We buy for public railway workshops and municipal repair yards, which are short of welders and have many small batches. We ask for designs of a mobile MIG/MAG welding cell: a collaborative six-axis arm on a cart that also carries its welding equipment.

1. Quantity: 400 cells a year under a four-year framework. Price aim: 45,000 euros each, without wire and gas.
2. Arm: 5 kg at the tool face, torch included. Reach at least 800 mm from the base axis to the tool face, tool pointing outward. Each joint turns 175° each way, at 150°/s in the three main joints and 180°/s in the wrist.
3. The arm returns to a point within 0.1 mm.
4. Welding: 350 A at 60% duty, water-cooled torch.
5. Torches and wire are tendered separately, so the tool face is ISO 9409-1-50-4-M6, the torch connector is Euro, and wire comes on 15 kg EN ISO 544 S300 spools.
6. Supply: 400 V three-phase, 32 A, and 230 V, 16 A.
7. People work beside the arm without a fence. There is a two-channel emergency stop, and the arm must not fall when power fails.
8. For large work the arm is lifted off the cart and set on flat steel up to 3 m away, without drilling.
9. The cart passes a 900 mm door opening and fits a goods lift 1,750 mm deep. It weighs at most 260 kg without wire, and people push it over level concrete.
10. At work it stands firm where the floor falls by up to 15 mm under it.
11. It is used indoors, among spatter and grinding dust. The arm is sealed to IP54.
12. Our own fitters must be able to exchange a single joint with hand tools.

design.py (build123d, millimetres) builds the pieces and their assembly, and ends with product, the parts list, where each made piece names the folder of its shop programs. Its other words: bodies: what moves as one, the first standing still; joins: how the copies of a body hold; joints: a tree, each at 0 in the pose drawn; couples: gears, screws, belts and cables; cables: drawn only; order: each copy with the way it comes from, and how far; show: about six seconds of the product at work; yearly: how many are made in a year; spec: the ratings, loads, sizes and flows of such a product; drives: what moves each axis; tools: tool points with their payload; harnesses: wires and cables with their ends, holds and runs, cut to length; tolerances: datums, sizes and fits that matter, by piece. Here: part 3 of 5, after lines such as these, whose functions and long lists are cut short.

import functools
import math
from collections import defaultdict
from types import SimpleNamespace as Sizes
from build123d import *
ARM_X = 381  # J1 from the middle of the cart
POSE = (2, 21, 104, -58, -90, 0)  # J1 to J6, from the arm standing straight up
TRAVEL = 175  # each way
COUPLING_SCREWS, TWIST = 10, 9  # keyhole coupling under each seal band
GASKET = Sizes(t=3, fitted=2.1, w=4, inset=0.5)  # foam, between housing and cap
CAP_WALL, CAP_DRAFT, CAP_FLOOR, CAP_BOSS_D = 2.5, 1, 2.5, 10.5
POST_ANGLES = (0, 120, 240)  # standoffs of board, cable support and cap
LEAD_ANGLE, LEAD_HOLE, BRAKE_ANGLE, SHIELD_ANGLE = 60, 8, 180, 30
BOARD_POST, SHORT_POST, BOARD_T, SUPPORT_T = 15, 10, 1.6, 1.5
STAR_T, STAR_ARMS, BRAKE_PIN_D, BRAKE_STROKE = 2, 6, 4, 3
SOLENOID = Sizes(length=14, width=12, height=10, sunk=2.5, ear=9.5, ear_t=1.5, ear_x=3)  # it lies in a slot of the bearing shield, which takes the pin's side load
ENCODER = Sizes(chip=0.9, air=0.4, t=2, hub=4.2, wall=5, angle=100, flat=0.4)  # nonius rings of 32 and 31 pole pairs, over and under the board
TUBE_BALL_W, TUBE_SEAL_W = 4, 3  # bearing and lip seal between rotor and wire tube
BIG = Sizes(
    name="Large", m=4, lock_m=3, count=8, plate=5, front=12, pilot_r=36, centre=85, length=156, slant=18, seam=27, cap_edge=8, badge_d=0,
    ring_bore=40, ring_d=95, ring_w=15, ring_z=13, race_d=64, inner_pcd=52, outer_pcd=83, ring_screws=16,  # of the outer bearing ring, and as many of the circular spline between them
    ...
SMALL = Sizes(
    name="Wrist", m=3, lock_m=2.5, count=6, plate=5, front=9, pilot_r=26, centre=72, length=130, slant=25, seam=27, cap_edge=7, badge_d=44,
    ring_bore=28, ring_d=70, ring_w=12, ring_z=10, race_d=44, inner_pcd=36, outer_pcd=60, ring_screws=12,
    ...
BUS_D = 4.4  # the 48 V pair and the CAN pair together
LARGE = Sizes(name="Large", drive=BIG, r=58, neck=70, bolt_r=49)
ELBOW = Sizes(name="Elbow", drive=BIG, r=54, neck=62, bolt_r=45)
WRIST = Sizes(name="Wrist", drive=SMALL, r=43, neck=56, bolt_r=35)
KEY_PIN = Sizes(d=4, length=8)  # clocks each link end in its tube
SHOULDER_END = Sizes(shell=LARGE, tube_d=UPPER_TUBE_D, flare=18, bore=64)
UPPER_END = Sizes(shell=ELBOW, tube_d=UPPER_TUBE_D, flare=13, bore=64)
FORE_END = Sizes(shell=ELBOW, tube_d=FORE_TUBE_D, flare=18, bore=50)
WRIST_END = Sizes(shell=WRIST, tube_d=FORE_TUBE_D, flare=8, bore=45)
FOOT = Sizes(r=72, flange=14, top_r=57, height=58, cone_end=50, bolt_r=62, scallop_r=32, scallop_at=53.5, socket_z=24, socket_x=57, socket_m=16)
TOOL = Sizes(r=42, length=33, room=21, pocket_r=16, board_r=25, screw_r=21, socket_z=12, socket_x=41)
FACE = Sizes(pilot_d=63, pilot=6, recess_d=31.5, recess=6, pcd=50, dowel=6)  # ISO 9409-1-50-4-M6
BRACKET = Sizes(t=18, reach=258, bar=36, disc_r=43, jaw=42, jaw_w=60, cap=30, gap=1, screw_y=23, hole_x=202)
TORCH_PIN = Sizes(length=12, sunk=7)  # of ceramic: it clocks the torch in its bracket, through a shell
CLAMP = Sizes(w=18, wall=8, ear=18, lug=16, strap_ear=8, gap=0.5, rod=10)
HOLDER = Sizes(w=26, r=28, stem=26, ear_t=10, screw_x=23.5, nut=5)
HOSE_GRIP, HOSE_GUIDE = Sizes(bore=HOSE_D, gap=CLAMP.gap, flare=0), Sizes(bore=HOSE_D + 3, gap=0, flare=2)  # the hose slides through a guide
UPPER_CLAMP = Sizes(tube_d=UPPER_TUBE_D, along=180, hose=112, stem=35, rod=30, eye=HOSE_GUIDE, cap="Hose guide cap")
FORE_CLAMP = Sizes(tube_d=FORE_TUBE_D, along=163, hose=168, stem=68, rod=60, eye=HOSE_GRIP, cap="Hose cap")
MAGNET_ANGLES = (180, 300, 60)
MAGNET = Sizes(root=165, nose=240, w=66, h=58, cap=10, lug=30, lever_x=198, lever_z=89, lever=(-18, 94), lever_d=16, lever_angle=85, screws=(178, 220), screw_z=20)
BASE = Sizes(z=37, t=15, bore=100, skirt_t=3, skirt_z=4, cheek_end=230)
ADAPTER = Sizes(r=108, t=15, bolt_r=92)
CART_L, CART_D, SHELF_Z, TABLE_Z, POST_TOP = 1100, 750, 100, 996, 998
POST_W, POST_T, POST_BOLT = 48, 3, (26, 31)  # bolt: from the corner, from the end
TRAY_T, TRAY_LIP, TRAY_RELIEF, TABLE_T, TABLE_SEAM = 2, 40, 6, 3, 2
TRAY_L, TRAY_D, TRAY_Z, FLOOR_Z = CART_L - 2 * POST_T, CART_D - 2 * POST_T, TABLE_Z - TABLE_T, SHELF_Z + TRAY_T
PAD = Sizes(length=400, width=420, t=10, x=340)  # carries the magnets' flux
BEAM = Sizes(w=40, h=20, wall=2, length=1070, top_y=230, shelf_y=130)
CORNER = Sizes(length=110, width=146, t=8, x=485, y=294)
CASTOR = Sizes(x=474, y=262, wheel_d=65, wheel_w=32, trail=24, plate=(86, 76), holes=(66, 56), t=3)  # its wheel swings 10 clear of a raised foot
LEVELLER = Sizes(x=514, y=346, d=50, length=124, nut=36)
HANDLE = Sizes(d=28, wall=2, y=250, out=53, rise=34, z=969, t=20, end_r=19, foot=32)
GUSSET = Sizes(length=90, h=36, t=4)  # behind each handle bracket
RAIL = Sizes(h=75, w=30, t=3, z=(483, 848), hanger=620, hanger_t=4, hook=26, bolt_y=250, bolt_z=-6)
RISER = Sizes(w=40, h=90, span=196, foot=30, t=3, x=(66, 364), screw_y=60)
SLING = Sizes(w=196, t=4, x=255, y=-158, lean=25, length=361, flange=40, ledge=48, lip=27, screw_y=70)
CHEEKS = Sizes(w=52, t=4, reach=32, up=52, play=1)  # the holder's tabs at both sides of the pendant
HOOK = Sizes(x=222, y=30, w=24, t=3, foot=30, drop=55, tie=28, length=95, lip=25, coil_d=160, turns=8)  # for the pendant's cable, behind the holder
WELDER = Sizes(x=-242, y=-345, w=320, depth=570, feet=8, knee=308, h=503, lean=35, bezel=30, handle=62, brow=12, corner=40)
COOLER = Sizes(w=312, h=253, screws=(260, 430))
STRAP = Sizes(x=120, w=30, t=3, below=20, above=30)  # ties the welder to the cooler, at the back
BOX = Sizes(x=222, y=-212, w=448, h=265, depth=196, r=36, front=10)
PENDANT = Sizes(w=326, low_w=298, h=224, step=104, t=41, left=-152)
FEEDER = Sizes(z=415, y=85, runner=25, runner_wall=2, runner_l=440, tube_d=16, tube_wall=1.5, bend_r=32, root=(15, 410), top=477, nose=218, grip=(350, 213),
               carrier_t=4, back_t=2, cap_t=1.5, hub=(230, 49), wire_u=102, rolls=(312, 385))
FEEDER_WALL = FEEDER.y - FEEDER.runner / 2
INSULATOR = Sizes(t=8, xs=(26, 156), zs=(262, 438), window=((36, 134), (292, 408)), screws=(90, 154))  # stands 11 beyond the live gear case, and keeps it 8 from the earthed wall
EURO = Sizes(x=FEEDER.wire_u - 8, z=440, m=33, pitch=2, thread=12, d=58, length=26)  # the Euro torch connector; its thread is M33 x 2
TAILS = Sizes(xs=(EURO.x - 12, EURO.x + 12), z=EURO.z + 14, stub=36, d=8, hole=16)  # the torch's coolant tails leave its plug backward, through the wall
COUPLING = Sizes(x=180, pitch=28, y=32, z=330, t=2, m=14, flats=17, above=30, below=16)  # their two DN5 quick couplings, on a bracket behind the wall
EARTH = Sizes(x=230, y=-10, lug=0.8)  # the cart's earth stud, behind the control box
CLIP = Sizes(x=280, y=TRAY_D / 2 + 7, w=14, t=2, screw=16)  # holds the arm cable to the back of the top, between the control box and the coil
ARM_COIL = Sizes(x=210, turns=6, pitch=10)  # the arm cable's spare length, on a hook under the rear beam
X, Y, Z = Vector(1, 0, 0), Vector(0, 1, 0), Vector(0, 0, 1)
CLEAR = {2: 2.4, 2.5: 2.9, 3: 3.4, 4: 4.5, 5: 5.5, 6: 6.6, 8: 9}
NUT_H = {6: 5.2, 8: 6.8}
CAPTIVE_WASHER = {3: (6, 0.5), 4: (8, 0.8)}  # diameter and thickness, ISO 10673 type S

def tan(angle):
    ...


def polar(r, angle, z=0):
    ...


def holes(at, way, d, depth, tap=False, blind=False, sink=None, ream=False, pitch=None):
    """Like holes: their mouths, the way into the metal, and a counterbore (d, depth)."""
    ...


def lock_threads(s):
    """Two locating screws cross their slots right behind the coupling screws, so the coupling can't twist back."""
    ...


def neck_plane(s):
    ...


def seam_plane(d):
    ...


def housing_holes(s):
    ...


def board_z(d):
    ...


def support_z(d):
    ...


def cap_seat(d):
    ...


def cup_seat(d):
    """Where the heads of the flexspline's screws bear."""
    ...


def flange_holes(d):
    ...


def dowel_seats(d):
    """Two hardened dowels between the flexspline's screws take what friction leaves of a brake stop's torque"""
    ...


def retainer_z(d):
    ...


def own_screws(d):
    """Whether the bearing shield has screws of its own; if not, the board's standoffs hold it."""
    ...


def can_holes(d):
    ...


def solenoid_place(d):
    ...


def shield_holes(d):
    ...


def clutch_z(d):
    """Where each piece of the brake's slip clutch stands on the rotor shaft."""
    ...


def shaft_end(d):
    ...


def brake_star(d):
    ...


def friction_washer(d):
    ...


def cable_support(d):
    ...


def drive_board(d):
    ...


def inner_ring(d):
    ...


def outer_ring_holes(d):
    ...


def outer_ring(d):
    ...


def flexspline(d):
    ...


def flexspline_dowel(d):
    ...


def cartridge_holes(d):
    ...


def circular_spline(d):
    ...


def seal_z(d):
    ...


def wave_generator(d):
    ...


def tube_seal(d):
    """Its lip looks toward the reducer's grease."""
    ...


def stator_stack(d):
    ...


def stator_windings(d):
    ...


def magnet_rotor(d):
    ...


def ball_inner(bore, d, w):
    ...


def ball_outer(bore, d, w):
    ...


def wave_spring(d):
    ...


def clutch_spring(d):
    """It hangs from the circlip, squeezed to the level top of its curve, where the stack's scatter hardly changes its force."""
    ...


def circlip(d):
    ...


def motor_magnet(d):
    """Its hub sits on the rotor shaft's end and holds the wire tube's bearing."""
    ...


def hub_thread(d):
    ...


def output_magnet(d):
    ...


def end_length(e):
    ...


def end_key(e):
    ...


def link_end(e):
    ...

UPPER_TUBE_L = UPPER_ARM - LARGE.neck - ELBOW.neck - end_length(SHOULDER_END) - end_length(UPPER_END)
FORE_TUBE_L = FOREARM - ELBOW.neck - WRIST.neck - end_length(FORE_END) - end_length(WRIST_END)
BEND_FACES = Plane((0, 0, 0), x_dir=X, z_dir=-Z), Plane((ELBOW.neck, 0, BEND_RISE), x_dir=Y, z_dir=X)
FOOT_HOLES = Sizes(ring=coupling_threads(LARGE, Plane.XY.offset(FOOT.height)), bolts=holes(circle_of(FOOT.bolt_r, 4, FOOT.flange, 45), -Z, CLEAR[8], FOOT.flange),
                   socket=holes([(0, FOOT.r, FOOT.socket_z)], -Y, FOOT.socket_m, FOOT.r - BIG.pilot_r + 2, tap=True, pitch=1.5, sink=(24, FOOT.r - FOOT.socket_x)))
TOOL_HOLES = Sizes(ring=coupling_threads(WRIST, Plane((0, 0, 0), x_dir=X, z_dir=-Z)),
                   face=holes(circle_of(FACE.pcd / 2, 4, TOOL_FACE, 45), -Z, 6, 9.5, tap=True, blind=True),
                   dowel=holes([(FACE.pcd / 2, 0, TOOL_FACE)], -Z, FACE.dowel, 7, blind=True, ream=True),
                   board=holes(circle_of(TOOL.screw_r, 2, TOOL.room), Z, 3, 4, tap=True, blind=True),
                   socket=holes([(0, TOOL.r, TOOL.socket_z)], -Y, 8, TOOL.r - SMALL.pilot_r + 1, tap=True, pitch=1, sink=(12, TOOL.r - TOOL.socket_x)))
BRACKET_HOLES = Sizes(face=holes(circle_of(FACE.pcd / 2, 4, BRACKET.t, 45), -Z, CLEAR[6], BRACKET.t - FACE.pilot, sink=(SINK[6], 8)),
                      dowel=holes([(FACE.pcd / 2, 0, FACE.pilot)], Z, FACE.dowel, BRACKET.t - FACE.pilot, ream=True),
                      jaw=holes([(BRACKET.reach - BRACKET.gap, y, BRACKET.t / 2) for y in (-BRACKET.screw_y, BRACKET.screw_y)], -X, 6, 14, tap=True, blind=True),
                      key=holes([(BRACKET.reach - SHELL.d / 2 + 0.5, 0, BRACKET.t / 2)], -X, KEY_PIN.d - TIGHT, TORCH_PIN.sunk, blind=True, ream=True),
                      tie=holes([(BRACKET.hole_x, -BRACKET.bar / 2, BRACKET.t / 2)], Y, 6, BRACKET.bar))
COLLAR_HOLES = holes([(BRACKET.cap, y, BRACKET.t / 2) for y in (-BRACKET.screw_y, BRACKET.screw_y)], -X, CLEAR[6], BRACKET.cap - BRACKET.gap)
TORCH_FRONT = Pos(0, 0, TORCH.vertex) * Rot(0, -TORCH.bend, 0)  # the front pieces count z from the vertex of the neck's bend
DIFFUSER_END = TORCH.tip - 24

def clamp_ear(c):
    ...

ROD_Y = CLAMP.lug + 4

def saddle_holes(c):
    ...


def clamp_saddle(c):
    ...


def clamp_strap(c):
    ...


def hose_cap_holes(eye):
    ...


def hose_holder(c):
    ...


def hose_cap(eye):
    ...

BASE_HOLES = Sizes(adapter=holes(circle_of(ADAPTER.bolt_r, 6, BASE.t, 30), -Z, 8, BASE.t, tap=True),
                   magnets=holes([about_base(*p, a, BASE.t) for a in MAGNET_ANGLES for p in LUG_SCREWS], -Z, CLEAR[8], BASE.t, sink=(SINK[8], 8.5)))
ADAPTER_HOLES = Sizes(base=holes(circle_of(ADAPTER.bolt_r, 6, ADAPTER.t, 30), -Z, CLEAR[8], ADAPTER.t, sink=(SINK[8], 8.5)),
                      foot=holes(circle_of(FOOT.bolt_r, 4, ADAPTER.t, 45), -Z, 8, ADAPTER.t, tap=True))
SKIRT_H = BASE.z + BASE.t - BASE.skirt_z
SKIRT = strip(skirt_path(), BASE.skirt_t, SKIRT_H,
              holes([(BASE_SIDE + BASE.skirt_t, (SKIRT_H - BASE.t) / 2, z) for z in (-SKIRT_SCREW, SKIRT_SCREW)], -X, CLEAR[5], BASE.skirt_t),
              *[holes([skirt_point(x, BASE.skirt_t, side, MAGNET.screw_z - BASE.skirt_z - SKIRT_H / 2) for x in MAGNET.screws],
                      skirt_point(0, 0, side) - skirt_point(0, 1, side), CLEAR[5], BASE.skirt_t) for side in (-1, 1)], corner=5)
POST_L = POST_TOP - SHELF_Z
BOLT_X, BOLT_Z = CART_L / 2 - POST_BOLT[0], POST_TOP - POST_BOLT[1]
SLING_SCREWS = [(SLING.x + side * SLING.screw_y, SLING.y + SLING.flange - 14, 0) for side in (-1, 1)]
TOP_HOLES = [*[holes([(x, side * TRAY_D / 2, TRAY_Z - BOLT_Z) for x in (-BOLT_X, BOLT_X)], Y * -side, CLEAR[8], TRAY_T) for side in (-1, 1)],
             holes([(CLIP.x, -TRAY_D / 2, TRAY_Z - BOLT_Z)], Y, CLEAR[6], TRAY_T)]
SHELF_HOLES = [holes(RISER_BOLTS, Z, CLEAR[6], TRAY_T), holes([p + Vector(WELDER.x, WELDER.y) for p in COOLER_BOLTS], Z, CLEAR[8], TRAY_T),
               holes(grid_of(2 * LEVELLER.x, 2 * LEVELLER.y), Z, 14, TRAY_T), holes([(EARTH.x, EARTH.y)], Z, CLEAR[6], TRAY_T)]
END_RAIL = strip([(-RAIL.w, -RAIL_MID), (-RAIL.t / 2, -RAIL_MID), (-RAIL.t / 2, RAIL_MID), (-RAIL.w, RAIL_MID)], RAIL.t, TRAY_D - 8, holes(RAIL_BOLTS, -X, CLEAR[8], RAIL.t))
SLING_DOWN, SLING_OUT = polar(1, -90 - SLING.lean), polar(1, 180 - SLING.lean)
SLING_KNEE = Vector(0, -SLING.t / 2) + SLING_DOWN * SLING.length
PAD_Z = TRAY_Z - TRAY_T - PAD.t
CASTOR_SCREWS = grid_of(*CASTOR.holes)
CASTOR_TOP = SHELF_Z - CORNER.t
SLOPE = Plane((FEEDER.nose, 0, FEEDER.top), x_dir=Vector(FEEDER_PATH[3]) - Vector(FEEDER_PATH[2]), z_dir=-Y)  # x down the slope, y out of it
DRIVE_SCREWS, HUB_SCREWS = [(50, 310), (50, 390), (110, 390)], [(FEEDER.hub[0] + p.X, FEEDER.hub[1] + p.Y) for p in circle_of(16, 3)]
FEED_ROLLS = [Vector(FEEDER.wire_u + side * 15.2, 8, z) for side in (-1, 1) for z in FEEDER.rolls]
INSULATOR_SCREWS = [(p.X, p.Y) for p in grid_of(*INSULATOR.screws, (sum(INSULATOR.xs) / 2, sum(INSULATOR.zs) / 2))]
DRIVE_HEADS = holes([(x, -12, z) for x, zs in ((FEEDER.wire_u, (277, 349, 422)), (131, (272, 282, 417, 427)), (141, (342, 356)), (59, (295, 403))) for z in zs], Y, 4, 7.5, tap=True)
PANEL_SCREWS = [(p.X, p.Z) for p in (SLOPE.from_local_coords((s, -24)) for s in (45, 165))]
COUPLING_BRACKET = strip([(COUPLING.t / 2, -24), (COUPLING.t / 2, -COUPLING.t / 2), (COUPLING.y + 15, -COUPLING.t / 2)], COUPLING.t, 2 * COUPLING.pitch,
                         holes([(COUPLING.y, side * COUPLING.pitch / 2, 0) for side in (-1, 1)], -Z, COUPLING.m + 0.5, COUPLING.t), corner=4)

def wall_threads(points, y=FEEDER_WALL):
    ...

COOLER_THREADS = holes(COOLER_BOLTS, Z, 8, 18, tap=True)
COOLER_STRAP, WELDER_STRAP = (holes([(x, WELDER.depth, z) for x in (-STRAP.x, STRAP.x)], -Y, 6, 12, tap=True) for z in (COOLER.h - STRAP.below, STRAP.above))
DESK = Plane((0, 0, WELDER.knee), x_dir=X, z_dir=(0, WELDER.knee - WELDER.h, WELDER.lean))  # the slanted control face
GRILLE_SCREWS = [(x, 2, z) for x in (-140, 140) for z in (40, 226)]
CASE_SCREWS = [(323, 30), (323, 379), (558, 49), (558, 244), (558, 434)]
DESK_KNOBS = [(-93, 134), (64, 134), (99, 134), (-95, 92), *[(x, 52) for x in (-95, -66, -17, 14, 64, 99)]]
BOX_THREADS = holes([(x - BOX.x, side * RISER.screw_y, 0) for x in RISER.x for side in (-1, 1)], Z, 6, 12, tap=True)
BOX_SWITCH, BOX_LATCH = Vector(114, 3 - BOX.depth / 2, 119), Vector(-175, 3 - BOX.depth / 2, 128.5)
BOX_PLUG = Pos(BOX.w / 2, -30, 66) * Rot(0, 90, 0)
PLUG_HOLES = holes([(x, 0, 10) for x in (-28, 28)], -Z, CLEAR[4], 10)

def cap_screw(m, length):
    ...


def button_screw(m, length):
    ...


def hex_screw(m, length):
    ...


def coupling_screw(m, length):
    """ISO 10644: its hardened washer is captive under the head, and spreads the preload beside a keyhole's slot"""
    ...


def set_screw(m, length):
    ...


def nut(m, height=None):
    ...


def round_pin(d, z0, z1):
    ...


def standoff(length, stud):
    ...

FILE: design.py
def make_wrist_brake_star():
    return brake_star(SMALL)


def make_wrist_cable_support():
    return cable_support(SMALL)


def make_wrist_drive_board():
    return drive_board(SMALL)


def make_wrist_output_bearing_inner_ring():
    return inner_ring(SMALL)


def make_wrist_output_bearing_outer_ring():
    return outer_ring(SMALL)


def make_wrist_circular_spline():
    return circular_spline(SMALL)


def make_wrist_flexspline():
    return flexspline(SMALL)


def make_wrist_flexspline_dowel():
    return flexspline_dowel(SMALL)


def make_wrist_wave_generator():
    return wave_generator(SMALL)


def make_wrist_stator():
    return stator_stack(SMALL)


def make_wrist_windings():
    return stator_windings(SMALL)


def make_wrist_rotor():
    return magnet_rotor(SMALL)


def make_wrist_bearing_inner_ring():
    return ball_inner(SMALL.journal, SMALL.ball_d, SMALL.ball_w)


def make_wrist_bearing_outer_ring():
    return ball_outer(SMALL.journal, SMALL.ball_d, SMALL.ball_w)


def make_wrist_tube_bearing_inner_ring():
    return ball_inner(SMALL.tube_d, SMALL.tube_ball_d, TUBE_BALL_W)


def make_wrist_tube_bearing_outer_ring():
    return ball_outer(SMALL.tube_d, SMALL.tube_ball_d, TUBE_BALL_W)


def make_wrist_tube_seal():
    return tube_seal(SMALL)


def make_wrist_friction_washer():
    return friction_washer(SMALL)


def make_wrist_clutch_spring():
    return clutch_spring(SMALL)


def make_wrist_circlip():
    return circlip(SMALL)


def make_wrist_wave_spring():
    return wave_spring(SMALL)


def make_wrist_motor_encoder_ring():
    return motor_magnet(SMALL)


def make_wrist_output_encoder_ring():
    return output_magnet(SMALL)


def make_shoulder_link_end():
    return link_end(SHOULDER_END)


def make_upper_link_end():
    return link_end(UPPER_END)


def make_forearm_link_end():
    return link_end(FORE_END)


def make_wrist_link_end():
    return link_end(WRIST_END)


def make_upper_clamp_saddle():
    return clamp_saddle(UPPER_CLAMP)


def make_upper_clamp_strap():
    return clamp_strap(UPPER_CLAMP)


def make_upper_hose_holder():
    return hose_holder(UPPER_CLAMP)


def make_forearm_clamp_saddle():
    return clamp_saddle(FORE_CLAMP)


def make_forearm_clamp_strap():
    return clamp_strap(FORE_CLAMP)


def make_hose_cap():
    return hose_cap(HOSE_GRIP)


def make_hose_guide_cap():
    return hose_cap(HOSE_GUIDE)


def make_forearm_hose_holder():
    return hose_holder(FORE_CLAMP)


def make_screw_m2x6():
    return cap_screw(2, 6)


def make_screw_m2_5x6():
    return cap_screw(2.5, 6)


def make_screw_m2_5x8():
    return cap_screw(2.5, 8)


def make_screw_m3x5():
    return cap_screw(3, 5)


def make_screw_m3x12():
    return cap_screw(3, 12)


def make_screw_m3x16():
    return cap_screw(3, 16)


def make_screw_m3x25():
    return cap_screw(3, 25)


def make_screw_m4x16():
    return cap_screw(4, 16)


def make_screw_m4x20():
    return cap_screw(4, 20)


def make_screw_m4x25():
    return cap_screw(4, 25)


def make_screw_m4x30():
    return cap_screw(4, 30)


def make_screw_m5x16():
    return cap_screw(5, 16)


def make_screw_m6x10():
    return cap_screw(6, 10)


def make_screw_m6x12():
    return cap_screw(6, 12)


def make_screw_m6x30():
    return cap_screw(6, 30)


def make_screw_m6x40():
    return cap_screw(6, 40)


def make_screw_m8x20():
    return cap_screw(8, 20)


def make_screw_m8x25():
    return cap_screw(8, 25)


def make_button_screw_m5x10():
    return button_screw(5, 10)


def make_button_screw_m6x12():
    return button_screw(6, 12)


def make_button_screw_m6x16():
    return button_screw(6, 16)


def make_button_screw_m8x16():
    return button_screw(8, 16)


def make_hex_screw_m3x10():
    return coupling_screw(3, 10)


def make_hex_screw_m4x12():
    return coupling_screw(4, 12)


def make_hex_screw_m6x10():
    return hex_screw(6, 10)


def make_set_screw_m2_5x5():
    return set_screw(2.5, 5)


def make_set_screw_m2_5x10():
    return set_screw(2.5, 10)


def make_set_screw_m3x12():
    return set_screw(3, 12)


def make_seal_screw_m3x8():
    return cap_screw(3, 8)


def make_earth_stud():
    return hex_screw(6, 16)


def make_earth_nut():
    return nut(6)


def make_nut_m6():
    return nut(6)


def make_nut_m8():
    return nut(8)


def make_nut_m12():
    return nut(12, LEVELLER.nut)


def make_jam_nut_m10():
    return nut(10, HOLDER.nut)


def make_rod_m10x30():
    return round_pin(10, -30, 0)


def make_rod_m10x60():
    return round_pin(10, -60, 0)


def make_dowel_4x8():
    return round_pin(KEY_PIN.d, 0, KEY_PIN.length)


def make_torch_pin():
    return round_pin(KEY_PIN.d, 0, TORCH_PIN.length)


def make_dowel_6x12():
    return round_pin(6, 0, 12)


def make_standoff_m3x15():
    return standoff(BOARD_POST, 10)


def make_short_stud_standoff():
    return standoff(BOARD_POST, 5)


def make_standoff_m3x10():
    return standoff(SHORT_POST, 6)


# ---------------------------------------------------------------- where the copies go, and in which order
# Every screw and rod of arm, torch bracket and hose holders goes in with thread locker.
PLACES, BODIES = defaultdict(list), defaultdict(list, frame=[])
ORDER, JOINS, JOINTS, COUPLES, DRIVES = [], [], [], [], []
FLIP = Rot(0, 180, 0)


def point(frame, *p):
    return (frame * Pos(*p)).position


def heading(frame, way=Z):
    return point(frame, way) - frame.position


def copy(piece, places, body="frame"):
    """Notes copies of a piece on a body, and gives their names."""
    names = []
    for place in places if isinstance(places, list) else [places]:
        PLACES[piece].append(place)
        names.append(f"{piece}-{len(PLACES[piece])}")
    BODIES[body] += names
    return names


def step(steps, names, way, travel, **more):
    """travel is a length, or a length and the moves that follow it on the way out."""
    way_in = {"path": [way * travel[0], *travel[1:]]} if isinstance(travel, tuple) else {"from": way, "travel": travel}
    steps.append({"put": names, **way_in, **more} if steps else {"put": names})
    return names[0]


def put(steps, piece, places, way, travel, body="frame", join=None):
    names = copy(piece, places, body)
    JOINS.extend([name, *join] for name in names if join)
    return step(steps, names, way, travel)


def fasten(steps, piece, frame, h, body="frame", proud=0, travel=60):
    """A screw in each of the holes h, its head proud of their mouths or at the foot of their counterbores."""
    seat = h.sink[1] if h.sink else -proud
    return put(steps, piece, [frame * Plane(p + h.way * seat, z_dir=-h.way).location for p in h.at], heading(frame, -h.way), travel, body)


def nuts(steps, piece, frame, h, depth, travel):
    return put(steps, piece, [frame * Plane(p + h.way * depth, z_dir=h.way).location for p in h.at], heading(frame, h.way), travel)


def group(name, steps):
    ORDER.append({"group": name, "steps": steps})
    return ["@" + name]


def couple(names, s, face, side, body, band="seal band"):
    """Twists a keyhole coupling shut, locks it and covers it; side is 1 where the keyholes come to the screws and -1 where the screws come to them."""
    step(ORDER, names, heading(face) * side, 40, turn={"at": face.position, "axis": heading(face), "angle": -side * TWIST})
    for h in lock_threads(s):
        fasten(ORDER, f"Set screw M{s.drive.lock_m}x{s.drive.screws.lock}", face, h, body, proud=-0.5, travel=20)
    ORDER.append({"put": copy(f"{s.name} slide ring", face, body), "in_place": "opened"})
    ORDER.append({"put": copy(f"{s.name} {band}", face, body), "in_place": "opened"})  # endless: it waits stretched on the housing and is rolled over the ring


def coupling_screws(steps, s, face, body):
    """They stand two turns loose until the coupling is twisted shut; a spanner then tightens them from the side."""
    d = s.drive
    places = [face * Rot(0, 0, 360 * k / COUPLING_SCREWS) * Location((s.bolt_r, 0, d.plate + CAPTIVE_WASHER[d.m][1]), (0, 0, 30)) for k in range(COUPLING_SCREWS)]
    put(steps, f"Hex screw M{d.m}x{d.screws.coupling}", places, heading(face), 20, body)


def lay_cart():
    corners, shelf_at, top_at = [(-1, -1), (1, -1), (1, 1), (-1, 1)], Pos(0, 0, SHELF_Z), Pos(0, 0, TRAY_Z) * Rot(180, 0, 0)
    beams = lambda y, z: [Plane((-BEAM.length / 2, side * y, z - BEAM.h / 2), x_dir=Y, z_dir=X).location for side in (-1, 1)]
    shelf = put(ORDER, "Shelf", shelf_at, Z, 0)
    put(ORDER, "Beam", beams(BEAM.shelf_y, SHELF_Z), -Z, 40, join=(shelf, "weld"))  # MAG, stitched
    put(ORDER, "Corner plate", [Plane((i * CORNER.x, j * CORNER.y, SHELF_Z - CORNER.t * (i == j)), x_dir=X * i, z_dir=Z * (i * j)).location for i, j in corners], -Z, 40, join=(shelf, "weld"))
    for i, j in corners:
        put(ORDER, "Post", Plane((i * CART_L / 2, j * CART_D / 2, SHELF_Z + POST_L / 2), x_dir=X * -i, z_dir=Y * -j).location, Vector(i, j).normalized(), 80, join=(shelf, "weld"))
    rails = copy("End rail", [Pos(TRAY_L / 2, 0, z) for z in RAIL.z])
    JOINS.extend([rail, post, "weld"] for rail in rails for post in ("Post-2", "Post-3"))
    step(ORDER, rails, -X, 80)
    castors = [Pos(i * CASTOR.x, j * CASTOR.y) for i, j in corners]
    for k, (at, (i, _)) in enumerate(zip(castors, corners), 1):
        fork = at * Rot(0, 0, 90 + 90 * i)
        wheel = fork * Pos(CASTOR.trail, 0, CASTOR.wheel_d / 2) * Rot(90, 0, 0)
        step(ORDER, copy("Castor plate", at) + copy("Castor fork", fork, f"fork {k}") + copy("Castor wheel", wheel, f"wheel {k}"), -Z, 20)
        JOINTS.extend([{"name": f"swivel {k}", "type": "hinge", "on": "frame", "moves": f"fork {k}", "at": point(at, 0, 0, CASTOR_TOP - 12), "axis": Z},
                       {"name": f"wheel {k}", "type": "hinge", "on": f"fork {k}", "moves": f"wheel {k}", "at": wheel.position, "axis": Y}])
    put(ORDER, "Hex screw M6x10", [at * Pos(p + Z * (CASTOR_TOP - CASTOR.t)) * FLIP for at in castors for p in CASTOR_SCREWS], -Z, 100)
    feet = [Pos(i * LEVELLER.x, j * LEVELLER.y) for i, j in corners]
    put(ORDER, "Nut M12", [at * Pos(0, 0, CASTOR_TOP) * FLIP for at in feet], -Z, 20)
    put(ORDER, "Levelling foot", feet, -Z, 80)  # down and locked; they are screwed up to roll the cart
    fasten(ORDER, "Earth stud", shelf_at, SHELF_HOLES[3])  # on a spot that is masked bare
    nuts(ORDER, "Earth nut", shelf_at, SHELF_HOLES[3], TRAY_T, 30)

    steps = []
    top = put(steps, "Top tray", top_at, Z, 0)
    pad = put(steps, "Magnet pad", Pos(PAD.x, 0, PAD_Z), -Z, 60, join=(top, "weld"))
    put(steps, "Cable hook", Pos(HOOK.x, HOOK.y, PAD_Z) * Rot(0, 0, 90), -Z, 60, join=(pad, "weld"))
    for side, at in zip((-1, 1), beams(BEAM.top_y, TRAY_Z - TRAY_T)):
        beam = put(steps, "Beam", at, -Z, 60, join=(top, "weld"))
        y = side * (BEAM.top_y + (BEAM.w + GUSSET.t) / 2) - GUSSET.t / 2
        gusset = put(steps, "Handle gusset", Plane((TRAY_T - TRAY_L / 2, y, TRAY_Z - TRAY_T), x_dir=X, z_dir=Y).location, -Z, 60, join=(top, "weld"))
        JOINS.extend([[pad, beam, "weld"], [gusset, beam, "weld"]])
    put(steps, "Cable hook", Pos(ARM_COIL.x, BEAM.top_y, TRAY_Z - TRAY_T - BEAM.h), -Z, 60, join=(beam, "weld"))
    put(steps, "Table plate", [Location((0, 0, TRAY_Z), (0, 0, turn)) for turn in (0, 180)], Z, 20, join=(top, "weld"))
    step(steps, lay_handle(), -X, 30)
    JOINS.extend([f"Handle bracket-{k}", top, "weld"] for k in (1, 2))
    put(steps, "Cable clip", Pos(CLIP.x, CLIP.y, BOLT_Z - CLIP.screw) * Rot(0, 90, 0), Y, 30)
    fasten(steps, "Button screw M6x12", top_at, TOP_HOLES[-1], proud=CLIP.t - 0.2)
    nuts(steps, "Nut M6", top_at, TOP_HOLES[-1], TRAY_T, 30)
    step(ORDER, group("top", steps), Z, 60)
    for h in TOP_HOLES[:2]:  # the faces under these bolts are masked bare and earth the top
        fasten(ORDER, "Button screw M8x16", top_at, h, proud=POST_T)
        nuts(ORDER, "Nut M8", top_at, h, TRAY_T, (70, Z * -55))


def lay_handle():
    steps, ends = [], HANDLE.y + HANDLE.t
    bar = Plane((-TRAY_L / 2 - HANDLE.out, -ends, HANDLE.z + HANDLE.rise), z_dir=Y).location
    tube = put(steps, "Handle tube", bar, Y, 0)
    for y, way in ((-ends, -Y), (HANDLE.y, Y)):
        put(steps, "Handle bracket", Plane((-TRAY_L / 2, y, HANDLE.z), x_dir=-X, z_dir=Y).location, way, 30, join=(tube, "weld"))
    for at in (bar * FLIP, bar * Pos(0, 0, 2 * ends)):
        put(steps, "Tube plug", at, heading(at), 20, join=(tube, "press"))  # goes in after coating and holds by its ribs
    return group("handle", steps)


def lay_units():
    cooler_at = Pos(WELDER.x, WELDER.y, FLOOR_Z)
    put(ORDER, "Cooler", cooler_at, Z, 60)
    fasten(ORDER, "Button screw M8x16", cooler_at, COOLER_THREADS, proud=TRAY_T)
    at = cooler_at * Pos(0, 0, COOLER.h)
    desk = at * DESK.location
    welder = (copy("Welder case", at) + copy("Welder front", at) + copy("Welder panel", desk) + copy("Welder knob", [desk * Pos(*p, -6) for p in DESK_KNOBS])
              + copy("Welder display", [desk * Pos(x, 151, -6) for x in (-47, 21)]) + copy("Welder socket", at * Pos(98, 6, 275) * Rot(90, 0, 0))
              + copy("Welder screw", [at * Pos(p) * Rot(90, 0, 0) for p in GRILLE_SCREWS] + [at * Pos(side * (WELDER.w / 2 - 1), *p) * Rot(0, 90 * side, 0) for side in (-1, 1) for p in CASE_SCREWS]))
    step(ORDER, welder, Z, 20)
    put(ORDER, "Stack strap", [at * Pos(x, WELDER.depth + STRAP.t) * Rot(90, 0, 0) for x in (-STRAP.x, STRAP.x)], Y, 20)
    fasten(ORDER, "Button screw M6x12", cooler_at, COOLER_STRAP, proud=STRAP.t)
    fasten(ORDER, "Button screw M6x12", at, WELDER_STRAP, proud=STRAP.t)

    steps, at = [], Pos(BOX.x, BOX.y, FLOOR_Z + RISER.h)
    fittings = copy("Control box switch", at * Pos(BOX_SWITCH) * Rot(90, 0, 0)) + copy("Control box latch", at * Pos(BOX_LATCH) * Rot(90, 0, 0))
    step(steps, copy("Control box", at) + copy("Control box front", at) + fittings, Z, 0)
    put(steps, "Box riser", [Pos(x, BOX.y, FLOOR_Z) * Rot(0, 0, 90) for x in RISER.x], -Z, 20)
    fasten(steps, "Screw M6x10", at, BOX_THREADS, proud=RISER.t)
    step(ORDER, group("control box", steps), Z, 60)
    fasten(ORDER, "Button screw M6x12", Pos(0, 0, SHELF_Z), SHELF_HOLES[0])
    nuts(ORDER, "Nut M6", Pos(0, 0, SHELF_Z), SHELF_HOLES[0], TRAY_T + RISER.t, 400)
    nuts(ORDER, "Earth nut", Pos(0, 0, SHELF_Z), SHELF_HOLES[3], TRAY_T + NUT_H[6] + EARTH.lug, (100, Y * 450))
    put(ORDER, "Arm plug", at * BOX_PLUG, X, 20)
    fasten(ORDER, "Screw M4x16", at * BOX_PLUG, PLUG_HOLES)

    steps, sling = [], Pos(SLING.x, SLING.y, PAD_Z) * Rot(0, 0, 90)
    corner, out = SLING_KNEE + (SLING_OUT - SLING_DOWN) * (SLING.t / 2), Vector(0, SLING_OUT.X, SLING_OUT.Y)
    at = Plane(point(sling, corner.X, -PENDANT.left, corner.Y), x_dir=X, z_dir=out).location
    holder = put(steps, "Pendant holder", sling, Z, 0)
    put(steps, "Pendant cheeks", at * Pos(PENDANT.low_w / 2, CHEEKS.up), -out, 50, join=(holder, "weld"))
    step(ORDER, group("pendant holder", steps), -Z, 50)
    put(ORDER, "Screw M6x12", [Pos(x, y, PAD_Z - SLING.t) * FLIP for x, y, _ in SLING_SCREWS], -Z, 50)
    face = at * Pos(0, 0, PENDANT.t)
    pendant = (copy("Pendant", at) + copy("Pendant face", at) + copy("Pendant key", [face * Pos(281, 44 + 14 * k) for k in range(5)])
               + copy("Stop button", face * Pos(300, 142)) + copy("Power button", face * Pos(300, 195)))
    JOINS.append([step(ORDER, pendant, heading(at, Y), (30, out * 50, Y * -200)), holder, "rests"])
    return at


def lay_feeder():
    steps, at = [], Pos(TRAY_L / 2 + RAIL.hanger_t, 0, FEEDER.z)
    wall = at * Plane.XZ.offset(-FEEDER_WALL).location
    hangers = copy("Feeder hanger", [Pos(TRAY_L / 2, 0, z) for z in RAIL.z])
    runners = copy("Feeder runner", [at * Pos(FEEDER.runner / 2, y) for y in (-FEEDER.y, FEEDER.y)])
    JOINS.extend([runner, hanger, "weld"] for runner in runners for hanger in hangers)
    step(steps, runners[:1], X, 0)
    step(steps, hangers, -X, 40)
    step(steps, runners[1:], X, 40)
    caps = [put(steps, "Runner cap", place * Pos(0, 0, FEEDER.runner_l), X, 40, join=(runner, "weld")) for runner, place in zip(runners, PLACES["Feeder runner"])]
    hoop = put(steps, "Feeder hoop", at, Z, 50)
    JOINS.extend([hoop, runner_cap, "weld"] for runner_cap in caps)
    carrier = put(steps, "Spool carrier", wall, -Y, 20, join=(runners[1], "weld"))
    back = put(steps, "Feeder wall", wall * Pos(0, 0, -FEEDER.back_t), X, 20, join=(runners[1], "weld"))
    JOINS.append([back, carrier, "weld"])
    ledge, seats = at * Location((COUPLING.x, FEEDER_WALL + FEEDER.back_t, COUPLING.z), (0, 0, 90)), COUPLING_BRACKET.holes[0]
    put(steps, "Coupling bracket", ledge, Y, 20, join=(back, "weld"))
    for runner, place in zip(runners, PLACES["Feeder runner"]):
        put(steps, "Runner plug", place, -Z, 20, join=(runner, "press"))  # holds by its ribs
    fasten(steps, "Coolant coupling", ledge, seats, travel=30)
    nuts(steps, "Coupling nut", ledge, seats, COUPLING.t, 30)
    put(steps, "Tail grommet", [wall * Pos(x, TAILS.z, -FEEDER.back_t) for x in TAILS.xs], Y, 20)
    put(steps, "Drive insulator", wall, -Y, 20)
    fixings, stand = holes([(*p, INSULATOR.t) for p in INSULATOR_SCREWS], -Z, CLEAR[6], INSULATOR.t), at * Pos(0, -INSULATOR.t)
    fasten(steps, "Button screw M6x16", wall, fixings)
    nuts(steps, "Nut M6", wall, fixings, INSULATOR.t + FEEDER.back_t, 30)
    drive = copy("Feed drive", stand) + copy("Feed roll", [stand * Pos(p) * Rot(90, 0, 0) for p in FEED_ROLLS]) + copy("Inlet guide", stand * Pos(FEEDER.wire_u, 0, 268) * FLIP)
    JOINS.append([drive[-1], step(steps, drive, -Y, 30), "press"])
    fasten(steps, "Feed drive screw", stand, DRIVE_HEADS)
    fasten(steps, "Button screw M6x16", stand, wall_threads(DRIVE_SCREWS), proud=INSULATOR.t)
    put(steps, "Feeder control", at, SLOPE.y_dir, 80)
    fasten(steps, "Button screw M6x12", at, wall_threads(PANEL_SCREWS), proud=FEEDER.back_t)
    put(steps, "Spool hub", at, -Y, 20)
    fasten(steps, "Button screw M6x16", at, wall_threads(HUB_SCREWS))
    step(ORDER, group("feeder", steps), X, 50)
    for z in RAIL.z:
        fasten(ORDER, "Button screw M8x16", Pos(TRAY_L / 2, 0, z), END_RAIL.holes[0], proud=RAIL.hanger_t)
        nuts(ORDER, "Nut M8", Pos(TRAY_L / 2, 0, z), END_RAIL.holes[0], RAIL.t, 60)
    return at


def lay_base():
    steps, at = [], Pos(ARM_X, 0, TABLE_Z)
    plate_at = at * Pos(0, 0, BASE.z)
    put(steps, "Base plate", plate_at, Z, 0)
    for k, angle in enumerate(MAGNET_ANGLES, 1):
        lever = at * Rot(0, 0, angle) * Pos(MAGNET.lever_x, 0) * Rot(0, 0, MAGNET.lever_angle)
        unit = copy("Magnet", at * Rot(0, 0, angle)) + copy("Magnet lever", lever, f"lever {k}")
        JOINS.append([step(steps, unit, -Z, 40), "Table plate-1", "magnet"])
        JOINTS.append({"name": f"magnet {k}", "type": "hinge", "on": "frame", "moves": f"lever {k}", "at": point(lever, 0, 0, MAGNET.h), "axis": Z, "range": [-180, 0], "holds_by": unit})
    fasten(steps, "Screw M8x20", plate_at, BASE_HOLES.magnets)
    for angle in MAGNET_ANGLES:
        skirt = at * Rot(0, 0, angle + 180) * Pos(0, 0, BASE.skirt_z + SKIRT_H / 2) * Rot(90, 0, 0)
        put(steps, "Base skirt", skirt, heading(skirt, X), 50)
        for h in SKIRT.holes:
            fasten(steps, "Button screw M5x10", skirt, h)
    adapter = plate_at * Pos(0, 0, BASE.t)
    put(steps, "Adapter disc", adapter, Z, 60)
    fasten(steps, "Screw M8x20", adapter, ADAPTER_HOLES.base)
    step(ORDER, group("magnetic base", steps), Z, 30)
    foot = adapter * Pos(0, 0, ADAPTER.t)
    put(ORDER, "Foot", foot, Z, 40)
    fasten(ORDER, "Screw M8x25", foot, FOOT_HOLES.bolts)
    put(ORDER, "Arm socket", foot * Pos(0, FOOT.socket_x, FOOT.socket_z) * Rot(-90, 0, 0), Y, 40)
    return foot * Pos(0, 0, FOOT.height)

def lay_module(n, s, at, out, case, output, case_moves, sense):
    """Joint n: its housing stands at "at" on the body case, its output flange at "out" on the body output."""
    d, size, joint, up = s.drive, s.drive.name, f"J{n}", heading(at)
    small_screw = f"Screw M{d.small_m}x{d.screws.small}"
    rotor, pin, catch, clutch = f"{joint} rotor", f"{joint} brake pin", f"{joint} brake star", clutch_z(d)
    posts = lambda z: [at * Rot(0, 0, a) * Location((d.post_r, 0, z), (0, 0, 30)) for a in POST_ANGLES]
    bearing = lambda z: copy(f"{size} bearing outer ring", at * Pos(0, 0, z), case) + copy(f"{size} bearing inner ring", at * Pos(0, 0, z), rotor)

    steps = []
    can = put(steps, f"{size} motor can", at, up, 0, case)
    front, rear = bearing(d.ball_z[0]), bearing(d.ball_z[1])
    step(steps, front, up, 50)
    put(steps, f"{size} bearing retainer", at * Pos(0, 0, retainer_z(d)), up, 50, case)
    fasten(steps, small_screw, at, can_holes(d).retainer, case)
    stator = copy(f"{size} stator", at, case) + copy(f"{size} windings", at, case)
    step(steps, stator, up, 40)
    shaft = put(steps, f"{size} rotor shaft", at, up, 60, rotor, (front[1], "press"))
    magnets = put(steps, f"{size} rotor", at, up, 50, rotor, (shaft, "glue"))
    step(steps, rear, up, 30)
    put(steps, f"{size} wave spring", at * Pos(0, 0, d.ball_z[1] + d.ball_w), up, 30, case)
    shield = put(steps, f"{size} bearing shield", at, up, 30, case)
    put(steps, "Lead bush", at * Pos(polar(d.lead_r, LEAD_ANGLE, d.shield_end)), up, 20, case, (shield, "press"))  # snaps in by a bead
    if own_screws(d):
        fasten(steps, "Screw M3x12", at, shield_holes(d)[0], case)
    put(steps, "Short stud standoff" if own_screws(d) else "Standoff M3x15", posts(d.shield_end), up, 20, case)
    put(steps, f"{size} friction washer", at * Pos(0, 0, clutch.washers[0]), up, 20, rotor)
    star = put(steps, f"{size} brake star", at * Pos(0, 0, clutch.star), up, 20, catch)  # oiled; the finished clutch is tried with a torque wrench
    washer = put(steps, f"{size} friction washer", at * Pos(0, 0, clutch.washers[1]), up, 20, rotor)
    put(steps, f"{size} clutch spring", at * Pos(0, 0, clutch.clip), up, 20, rotor)
    steps.append({"put": copy(f"{size} circlip", at * Pos(0, 0, clutch.clip), rotor), "in_place": "opened"})
    cam = put(steps, f"{size} wave generator", at, -up, 20, rotor, (shaft, "press"))  # with retaining compound, home on the bearing; the seat centres it, and the flats carry the torque
    bench = []  # the hub stands on a stepped anvil, which stops the bearing where the shaft's end will lie
    hub = put(bench, f"{size} motor encoder ring", at, up, 0, rotor, (shaft, "press"))
    guide = copy(f"{size} tube bearing outer ring", at * Pos(0, 0, shaft_end(d)), rotor) + copy(f"{size} tube bearing inner ring", at * Pos(0, 0, shaft_end(d)), output)
    JOINS.append([step(bench, guide, up, 30), hub, "press"])
    step(steps, group(f"{joint} encoder hub", bench), up, 20)  # an anvil backs the shaft's front end through the lip seal's empty seat
    brake = at * solenoid_place(d)
    solenoid = copy("Brake solenoid", brake, case) + copy("Brake pin", brake, pin)
    step(steps, solenoid, up, 25)
    put(steps, "Screw M2.5x6", [brake * Pos(SOLENOID.ear_x, y, SOLENOID.sunk + SOLENOID.ear_t) for y in (-SOLENOID.ear, SOLENOID.ear)], up, 25, case)
    put(steps, f"{size} tube seal", at * Pos(0, 0, seal_z(d)), -up, 20, rotor, (cam, "press"))
    JOINS.extend([[front[0], can, "press"], [stator[0], can, "glue"], [rear[1], shaft, "press"]])
    motor = group(f"{joint} motor", steps)

    steps = []  # on the bench, in sight: the splines are meshed first, and the wave generator is turned in last
    cup = put(steps, f"{size} flexspline", out, up, 0, output)
    put(steps, f"{size} circular spline", at, up, 20, case)
    step(steps, motor, up, 30)  # a setting ring centres the can on the circular spline, and a dial on the cup shows that the mesh is even
    fasten(steps, small_screw, at, cartridge_holes(d), case)
    cartridge = group(f"{joint} cartridge", steps)

    steps = []
    flange = put(steps, f"{s.name} output flange", out, up, 0, output)
    put(steps, f"{size} flexspline dowel", [out * Pos(p - Z * d.dowel.sunk) for p in dowel_seats(d).at], up, 20, output, (flange, "press"))
    dowelled = group(f"{joint} output flange", steps)

    steps, bores = [], housing_holes(s)
    shell = put(steps, f"{s.name} housing", at, up, 0, case)
    step(steps, cartridge, up, 130)  # into the housing warmed to 60 C
    fasten(steps, f"Screw M{d.m}x{d.screws.spline}", at, bores.spline, case)  # crosswise, M4 to 4 N m and M3 to 2
    step(steps, copy(f"{size} output bearing outer ring", at, case) + copy(f"{size} output bearing inner ring", out, output), -up, 30)
    fasten(steps, f"Screw M{d.m}x{d.screws.outer}", at, outer_ring_holes(d), case)
    step(steps, dowelled, -up, 40)  # on to the degreased boss of the flexspline
    fasten(steps, f"Screw M{d.m}x{d.screws.inner}", out, flange_holes(d).inner, output)
    fasten(steps, f"Screw M{d.cup_m}x{d.screws.cup}", out, flange_holes(d).cup, output)  # crosswise, M6 to 18 N m and M4 to 5.4
    put(steps, f"{size} wire tube", at * Rot(0, 0, ENCODER.angle), up, 140, output, (flange, "glue"))  # through bearing and lip seal into retaining compound in the flange's seat; it cures with its far end in the bearing
    board = put(steps, f"{size} drive board", at * Pos(0, 0, board_z(d)), up, 40, case)
    post = put(steps, "Standoff M3x10", posts(board_z(d) + BOARD_T), up, 40, case)
    put(steps, f"{size} output encoder ring", at, up, 40, output)  # set down on a feeler over its chip
    fasten(steps, "Set screw M2.5x5", at, hub_thread(d), output, proud=-ENCODER.flat, travel=60)
    put(steps, f"{size} cable support", at * Pos(0, 0, support_z(d)), up, 30, case)
    bush = put(steps, "Thin cable bush" if output == "tool" else "Cable bush", at * Pos(0, 0, support_z(d)), up, 30, case)
    if output == "tool":
        put(steps, "Flange bush", out * Pos(0, 0, cup_seat(d)), -up, 20, output, (flange, "press"))
    put(steps, "Standoff M3x10", posts(support_z(d) + SUPPORT_T), up, 30, case)
    if not case_moves:
        coupling_screws(steps, s, at * neck_plane(s).location, case)

    on, moves = (output, case) if case_moves else (case, output)
    centre = point(at, 0, 0, d.ring_z + d.ring_w / 2)
    JOINTS.extend([{"name": joint, "type": "hinge", "on": on, "moves": moves, "at": centre, "axis": up * sense, "range": [-TRAVEL - POSE[n - 1], TRAVEL - POSE[n - 1]]},
                   {"name": rotor, "type": "hinge", "on": case, "moves": rotor, "at": point(at, 0, 0, d.stack_z), "axis": up * sense},
                   {"name": catch, "type": "hinge", "on": rotor, "moves": catch, "at": point(at, 0, 0, clutch.star + STAR_T / 2), "axis": up, "holds_by": [washer, star]},
                   {"name": pin, "type": "slide", "on": case, "moves": pin, "at": point(brake, 0, 0, SOLENOID.height / 2), "axis": heading(brake, -X), "range": [0, BRAKE_STROKE]}])
    COUPLES.append({"follows": rotor, "drive": joint, "ratio": d.ratio if case_moves else -d.ratio, "between": [cam, cup], "unit": True})
    DRIVES.extend([{"joint": joint, "by": [stator[0], magnets], "rated": d.rated, "peak": d.peak, "speed": d.speed, "brake": True},
                   {"joint": pin, "by": solenoid, "rated": 2, "peak": 4, "speed": 150}])  # the coil only pulls the pin out; its spring drops it in
    return Sizes(name=joint, shell=s, drive=d, at=at, case=case, group=group(joint, steps), housing=shell, board=board, bush=bush, windings=stator[1], solenoid=solenoid[0], post=post)


def lay_link(name, tube, start, first, last, length, body):
    """A tube with a keyhole end bonded and pinned into each of its mouths. Gives the group and the far coupling face."""
    steps, way = [], heading(start)
    far = start * Pos(0, 0, end_length(first[1]) + length + end_length(last[1])) * FLIP
    tube = put(steps, tube, start * Pos(0, 0, end_length(first[1])), way, 0, body)
    for (piece, e), face in zip((first, last), (start, far)):
        end = put(steps, piece, face, -heading(face), 50, body, (tube, "glue"))  # structural epoxy
        put(steps, "Dowel 4x8", face * Plane(end_key(e).at[0], z_dir=-Y).location, heading(face, Y), 20, body, (end, "press"))
    return group(name, steps), far


def lay_hose_clamp(name, c, at, tube, body):
    put(ORDER, f"{name} clamp saddle", at, heading(at, Y), 50, body, (tube, "clamp"))
    put(ORDER, f"{name} clamp strap", at * Rot(0, 0, 180), heading(at, -Y), 50, body, (tube, "clamp"))
    fasten(ORDER, "Screw M5x16", at, saddle_holes(c)[0], body, proud=2 * CLAMP.gap + CLAMP.strap_ear)
    out = heading(at, X)
    put(ORDER, f"Rod M10x{c.rod}", at * Pos((clamp_ear(c) + c.hose - c.stem + c.rod) / 2, ROD_Y, CLAMP.w / 2) * Rot(0, 90, 0), out, 20, body)
    for x in (clamp_ear(c), c.hose - c.stem - HOLDER.nut):  # they lock the rod in the saddle, and the holder on the rod
        put(ORDER, "Jam nut M10", at * Pos(x, ROD_Y, CLAMP.w / 2) * Rot(0, 90, 0) * Rot(0, 0, 30), out, c.rod, body)
    holder = at * Pos(c.hose, ROD_Y, (CLAMP.w - HOLDER.w) / 2) * Rot(0, 0, 90)
    put(ORDER, f"{name} hose holder", holder, out, 20, body)
    put(ORDER, c.cap, holder * Rot(0, 0, 180), out, 20, body)
    fasten(ORDER, "Screw M4x20", holder * Rot(0, 0, 180), hose_cap_holes(c.eye)[0], body)
    return [body, point(holder, 0, 0, HOLDER.w / 2), heading(at)]


def lay_torch(face):
    down, at = heading(face), face * Pos(BRACKET.reach, 0)
    put(ORDER, "Dowel 6x12", face * Pos(FACE.pcd / 2, 0), down, 20, "tool", ("Tool end-1", "press"))  # m6 in H7, with retaining compound
    bracket = put(ORDER, "Torch bracket", face, down, 20, "tool")
    fasten(ORDER, "Screw M6x12", face, BRACKET_HOLES.face, "tool")
    key, front = BRACKET_HOLES.key, at * TORCH_FRONT
    put(ORDER, "Torch pin", face * Plane(key.at[0] + key.way * key.depth, z_dir=X).location, heading(face, X), 30, "tool", (bracket, "press"))
    put(ORDER, "Torch insulator", at * Rot(0, 0, 180), heading(face, X), 30, "tool")
    torch = [name for piece, place in (("Torch mount", at), ("Torch handle", [at, at * Rot(0, 0, 180)]), ("Torch body", at), ("Neck insulation", at), ("Torch neck", at), ("Torch nut", at),
                                       ("Nozzle seat", front), ("Nozzle insulator", front), ("Gas diffuser", front), ("Contact tip", front * Pos(0, 0, DIFFUSER_END)), ("Gas nozzle", front))
             for name in copy(piece, place, "tool")]
    mount = step(ORDER, torch, heading(face, X), 40)
    put(ORDER, "Torch insulator", at, heading(face, X), 40, "tool")
    put(ORDER, "Torch collar", at, heading(face, X), 40, "tool", (mount, "clamp"))  # through the two shells
    fasten(ORDER, "Screw M6x40", at, COLLAR_HOLES, "tool")
    JOINS.append([mount, bracket, "clamp"])
    return at


def lay_arm(foot):
    q1, q2, q3, q4, q5, q6 = POSE
    large, elbow, wrist = (neck_plane(s).location for s in (LARGE, ELBOW, WRIST))
    j1 = lay_module(1, LARGE, foot * Rot(0, 0, q1 - 90), foot, "shoulder", "frame", True, 1)
    coupling_screws(ORDER, LARGE, foot, "frame")
    couple(j1.group, LARGE, foot, 1, "frame")
    face = j1.at * large
    j2 = lay_module(2, LARGE, face * Rot(0, 0, q2 + 90), face, "upper arm", "shoulder", True, 1)
    coupling_screws(ORDER, LARGE, face, "shoulder")
    couple(j2.group, LARGE, face, 1, "shoulder")

    upper = j2.at * large
    link, face = lay_link("upper arm", "Upper tube", upper, ("Shoulder link end", SHOULDER_END), ("Upper link end", UPPER_END), UPPER_TUBE_L, "upper arm")
    coupling_screws(ORDER, LARGE, upper, "upper arm")
    couple(link, LARGE, upper, 1, "upper arm", "neck band")
    at = face * elbow.inverse()
    j3 = lay_module(3, ELBOW, at, out := at * Rot(0, 0, q3), "upper arm", "forearm", False, 1)
    couple(j3.group, ELBOW, face, -1, "upper arm", "neck band")

    steps, fore = [], out * FLIP * BEND_FACES[1].location
    put(steps, "Forearm bend", out * FLIP, Z, 0, "forearm")
    coupling_screws(steps, ELBOW, out, "forearm")
    coupling_screws(steps, ELBOW, fore, "forearm")
    couple(group("bend", steps), ELBOW, out, -1, "forearm")
    link, face = lay_link("forearm", "Forearm tube", fore, ("Forearm link end", FORE_END), ("Wrist link end", WRIST_END), FORE_TUBE_L, "forearm")
    couple(link, ELBOW, fore, 1, "forearm")

    modules, bodies = [j1, j2, j3], ("forearm", "wrist 1", "wrist 2", "tool")
    for k, turn in enumerate((-q4 - 90, -q5 - 90, -q6)):
        at = face * wrist.inverse()
        modules.append(lay_module(4 + k, WRIST, at, out := at * Rot(0, 0, turn), bodies[k], bodies[k + 1], False, -1))
        couple(modules[-1].group, WRIST, face, -1, bodies[k], "seal band" if k else "neck band")
        face = out

    steps, tool = [], face * FLIP
    put(steps, "Tool end", tool, Z, 0, "tool")
    put(steps, "Tool board", tool * Pos(0, 0, TOOL.room) * FLIP, heading(face), 30, "tool")
    fasten(steps, "Screw M3x5", tool, TOOL_HOLES.board, "tool", proud=BOARD_T)
    put(steps, "Tool socket", tool * Pos(0, TOOL.socket_x, TOOL.socket_z) * Rot(-90, 0, 0), heading(tool, Y), 20, "tool")
    coupling_screws(steps, WRIST, face, "tool")
    couple(group("tool end", steps), WRIST, face, -1, "tool")
    for m in modules:
        seam = m.at * seam_plane(m.drive).location * Pos(GASKET.t / 2 * tan(m.drive.slant), 0)
        put(ORDER, f"{m.shell.name} cap gasket", seam, heading(m.at), 60, m.case, (m.housing, "glue"))  # self-adhesive
        put(ORDER, f"{m.shell.name} cap", m.at, heading(m.at), 50, m.case)
        put(ORDER, "Seal screw M3x8", [m.at * Pos(polar(m.drive.post_r, a, cap_seat(m.drive) + CAP_FLOOR)) for a in POST_ANGLES], heading(m.at), 30, m.case)
    clamps = [lay_hose_clamp("Upper", UPPER_CLAMP, upper * Location((0, 0, UPPER_CLAMP.along - LARGE.neck - CLAMP.w / 2), (0, 0, 180)), "Upper tube-1", "upper arm"),
              lay_hose_clamp("Forearm", FORE_CLAMP, fore * Pos(0, 0, FORE_CLAMP.along - ELBOW.neck - CLAMP.w / 2), "Forearm tube-1", "forearm")]
    return modules, fore, tool, clamps


lay_cart()
PENDANT_AT, FEEDER_AT, FOOT_TOP = lay_units(), lay_feeder(), lay_base()
MODULES, FOREARM_AT, TOOL_AT, HOSE_CLAMPS = lay_arm(FOOT_TOP)
TORCH_AT, DRIVE_AT = lay_torch(TOOL_AT * Pos(0, 0, TOOL.length)), PLACES["Feed drive"][0]
put(ORDER, "Torch plug", DRIVE_AT * Pos(EURO.x, 0, EURO.z), Z, 60)


# ---------------------------------------------------------------- wiring
HARNESSES = []
FREE_LENGTHS = {  # of each harness, run by run
    **{f"J{n} motor": (75 if n < 4 else 65,) for n in range(1, 7)},
    **{f"J{n} brake": (55 if n < 4 else 50,) for n in range(1, 7)},
    "Foot to J1": (205, 44, 50),
    "J1 to J2": (198, 50, 75, 44, 50),
    "J2 to J3": (360, 50, 75, 50, 75),
    "J3 to J4": (574, 44, 50, 40, 60),
    "J4 to J5": (165, 34, 37, 40, 60),
    "J5 to J6": (170, 34, 37, 40, 60),
    "J6 to tool": (116, 38, 37, 85, 85),
    "Tool socket": (31,),
    "Arm cable": (1270, 4200),
    "Pendant cable": (4400, 640, 371, 270),
    "Earth": (190,),
    "Box mains": (655,),
    "Welder interface": (1060,),
    "Welder mains": (810,),
    "Work lead": (810,),
    "Cooler supply": (555,),
    "Interconnection": (405, 395, 220, 265, 420, 385, 610, 261, 455, 580, 460, 425, 540),
    "Feed motor": (205,),
    "Flow tail": (255,),
    "Return tail": (195,),
}


def harness(name, ends, runs, after=None, **words):
    """Puts the free lengths between the ends and holds of the runs."""
    lengths = iter(FREE_LENGTHS.get(name, ()))
    cut = lambda run: [item for k, stop in enumerate(run) for item in ([stop, next(lengths, 0)] if isinstance(stop, str) and k < len(run) - 1 else [stop])]
    runs = [{**run, "via": cut(run["via"])} if isinstance(run, dict) else cut(run) for run in runs]
    HARNESSES.append({"name": name, **({"after": after} if after else {}), "ends": ends, "runs": runs, **words})


def in_module(m, *places):
    """Points by radius, angle and height above the board."""
    return [point(m.at, polar(r, angle, board_z(m.drive) + z)) for r, angle, z in places]


def wire_module(m):
    d, big, brake = m.drive, m.drive is BIG, m.at * solenoid_place(m.drive)
    rim, size = d.board_r + 3, "AWG16" if big else "AWG20"
    harness(f"{m.name} motor", {"motor": {"on": m.windings, "by": "lead", "at": point(m.at, polar(d.lead_r, LEAD_ANGLE, d.stack_z + d.stack + d.winding)), "out": heading(m.at),
                                          "row": heading(m.at, polar(1, LEAD_ANGLE + 90)), "pitch": 2.1 if big else 1.5}, "drive": {"board": m.board, "ref": "J5", "fitted_in_place": True}},
            [["motor", *in_module(m, (d.lead_r + (2 if big else 4), LEAD_ANGLE + 2, -10), (rim, LEAD_ANGLE + 20, 1), (rim - 1, LEAD_ANGLE + 20, 20 if big else 16)), "drive"]], m.group[0],
            wires=[[phase, f"motor.{k}", f"drive.{k}", f"{size} PTFE {colour}", d.amps] for k, (phase, colour) in enumerate(zip("UVW", ("yellow", "green", "blue")), 1)])
    harness(f"{m.name} brake", {"coil": {"on": m.solenoid, "by": "lead", "at": point(brake, 11, SOLENOID.width / 2, 8), "out": heading(brake, Y), "row": heading(brake, X), "pitch": 1.5},
                                "drive": {"board": m.board, "ref": "J6"}},
            [["coil", *in_module(m, (rim, BRAKE_ANGLE + 30, 1), (rim - 2, BRAKE_ANGLE + 24, 13)), "drive"]], m.group[0],
            wires=[["+12V", "coil.1", "drive.1", "AWG26 PTFE red", 0.17], ["BRAKE", "coil.2", "drive.2", "AWG26 PTFE grey", 0.17]])


def tube_side(m, power="J1", toward=158):
    """Where the bus comes up the wire tube, through the bush, and over to the board."""
    d, top = m.drive, cap_seat(m.drive) - board_z(m.drive) + (2 if m.drive is BIG else 0)
    return Sizes(plugs=[{"board": m.board, "ref": ref, "fitted_in_place": True} for ref in (power, "J3")],
                 hold={"by": m.bush, "at": point(m.at, 0, 0, support_z(d) + SUPPORT_T / 2), "along": heading(m.at)},
                 tails=[in_module(m, (d.board_r / 3, angle, top)) for angle in (toward, 214)], way=[point(m.at, 0, 0, z) for z in (d.stack_z, d.ring_z)])


def neck_side(m):
    """Where the bus leaves the board, down a standoff and out through the neck."""
    d, top = m.drive, cap_seat(m.drive) - board_z(m.drive) + (0 if m.drive is BIG else -2)
    lean = Z if d is BIG else Vector(0, -0.6, 0.8)  # a longer way round the board's rim
    return Sizes(plugs=[{"board": m.board, "ref": ref} for ref in ("J2", "J4")],
                 hold={"tie": m.post, "at": in_module(m, (d.board_r + BUS_D / 2 + 0.3, 0, BOARD_T + SHORT_POST / 2))[0], "along": heading(m.at, lean), "after": m.group[0]},
                 tails=[in_module(m, (d.board_r - 1, 338, top)), in_module(m, (d.board_r, 305, 15), (d.board_r + 2, 342, 16))],
                 way=[point(m.at, m.shell.neck - 8, 0, d.centre + d.pilot_r - 11)])


def bus(name, after, first, last, amps, between=(), size="AWG18", rail="+48V"):
    """The 48 V pair and the CAN pair from one board to the next, twisted as a star quad."""
    ends, holds, runs = {}, {}, [{"via": ["a", *first.way, *between, *last.way[::-1], "b"], "cover": "twisted"}]
    for key, side in (("a", first), ("b", last)):
        (holds if side.plugs else ends)[key] = side.hold
        for pair, plug, tail in zip(("power", "can"), side.plugs, side.tails):
            ends[f"{pair} {key}"] = plug
            runs.append({"via": [f"{pair} {key}", *tail, key], **({"cover": "twisted"} if pair == "can" else {})})
    pins = lambda key, side: [f"{pair} {key}.{k}" for pair in ("power", "can") for k in (1, 2)] if side.plugs else [f"{key}.{k}" for k in (1, 2, 3, 4)]
    cores = ((rail, f"{size} PTFE red", amps), ("GND", f"{size} PTFE black", amps), ("CANH", "AWG26 PTFE blue", 0.05), ("CANL", "AWG26 PTFE white", 0.05))
    harness(name, ends, runs, after, holds=holds, wires=[[net, a, b, wire, load] for (net, wire, load), a, b in zip(cores, pins("a", first), pins("b", last))])


def wire_arm():
    j1, j2, j3, j4, j5, j6 = MODULES
    for m in MODULES:
        wire_module(m)
    socket_z, board = FOOT.socket_z - FOOT.height, TOOL.room - BOARD_T
    foot = Sizes(plugs=[], tails=[], way=[point(FOOT_TOP, 0, 8, socket_z + 8)],
                 hold={"on": "Arm socket-1", "by": "lead", "at": point(FOOT_TOP, 0, FOOT.socket_x - 18, socket_z), "out": -Y, "row": X, "pitch": 2})
    slack = lambda *places: [point(TOOL_AT, polar(*p)) for p in places]  # enough to plug the board in before the tool end is coupled
    tool = Sizes(plugs=[{"board": "Tool board-1", "ref": ref} for ref in ("J1", "J2")], way=[],
                 tails=[slack((18, 205, 5), (20, 245, 9), (11, 265, 11)), slack((18, 345, 7), (21, 305, 9), (11, 290, 11))],
                 hold={"by": "Flange bush-1", "at": point(TOOL_AT, 0, 0, -cup_seat(SMALL)), "along": heading(TOOL_AT)})
    bus("Foot to J1", j1.group[0], foot, tube_side(j1), 10)
    bus("J1 to J2", j2.group[0], neck_side(j1), tube_side(j2), 10)
    bus("J2 to J3", j3.group[0], neck_side(j2), neck_side(j3), 10)
    bus("J3 to J4", j4.group[0], tube_side(j3), neck_side(j4), 8.6, [point(FOREARM_AT, 0, -17, -45), point(FOREARM_AT, 0, 0, 20)])
    bus("J4 to J5", j5.group[0], tube_side(j4), neck_side(j5), 5.9)
    bus("J5 to J6", j6.group[0], tube_side(j5), neck_side(j6), 3.2)
    bus("J6 to tool", j6.group[0], tube_side(j6, "J7", 335), tool, 0.4, size="AWG24", rail="VM>+48V")  # it twists 1670 degrees a metre between its bushes, and bears 2000
    lines = zip(("+24V", "GND", "OUT1", "OUT2", "IN1", "IN2", "IN3", "IN4"), ("red", "black", "blue", "pink", "white", "brown", "green", "yellow"), (0.5, 0.5, 0.1, 0.1, 0.01, 0.01, 0.01, 0.01))
    harness("Tool socket", {"socket": {"on": "Tool socket-1", "by": "lead", "at": point(TOOL_AT, 0, TOOL.socket_x - 10, TOOL.socket_z), "out": heading(TOOL_AT, -Y), "row": heading(TOOL_AT, X), "pitch": 0.8},
                            "board": {"board": "Tool board-1", "ref": "J3", "fitted_in_place": True}}, [["socket", point(TOOL_AT, 0, 15, board - 14), "board"]], "Tool socket-1",
            wires=[[net, f"socket.{k}", f"board.{k}", f"AWG28 PTFE {colour}", amps] for k, (net, colour, amps) in enumerate(lines, 1)])


def socket(on, by, at, out=Y, **more):
    return {"on": on, "by": by, "at": at, "out": out, **more}


def lead(name, kind, d, amps, a, b, *way, **more):
    """A ready-made cable between two units."""
    harness(name, {"a": a, "b": b}, [["a", *way, "b"]], cables=[{"kind": kind, "d": d, "from": "a", "to": "b", "amps": amps}], **more)
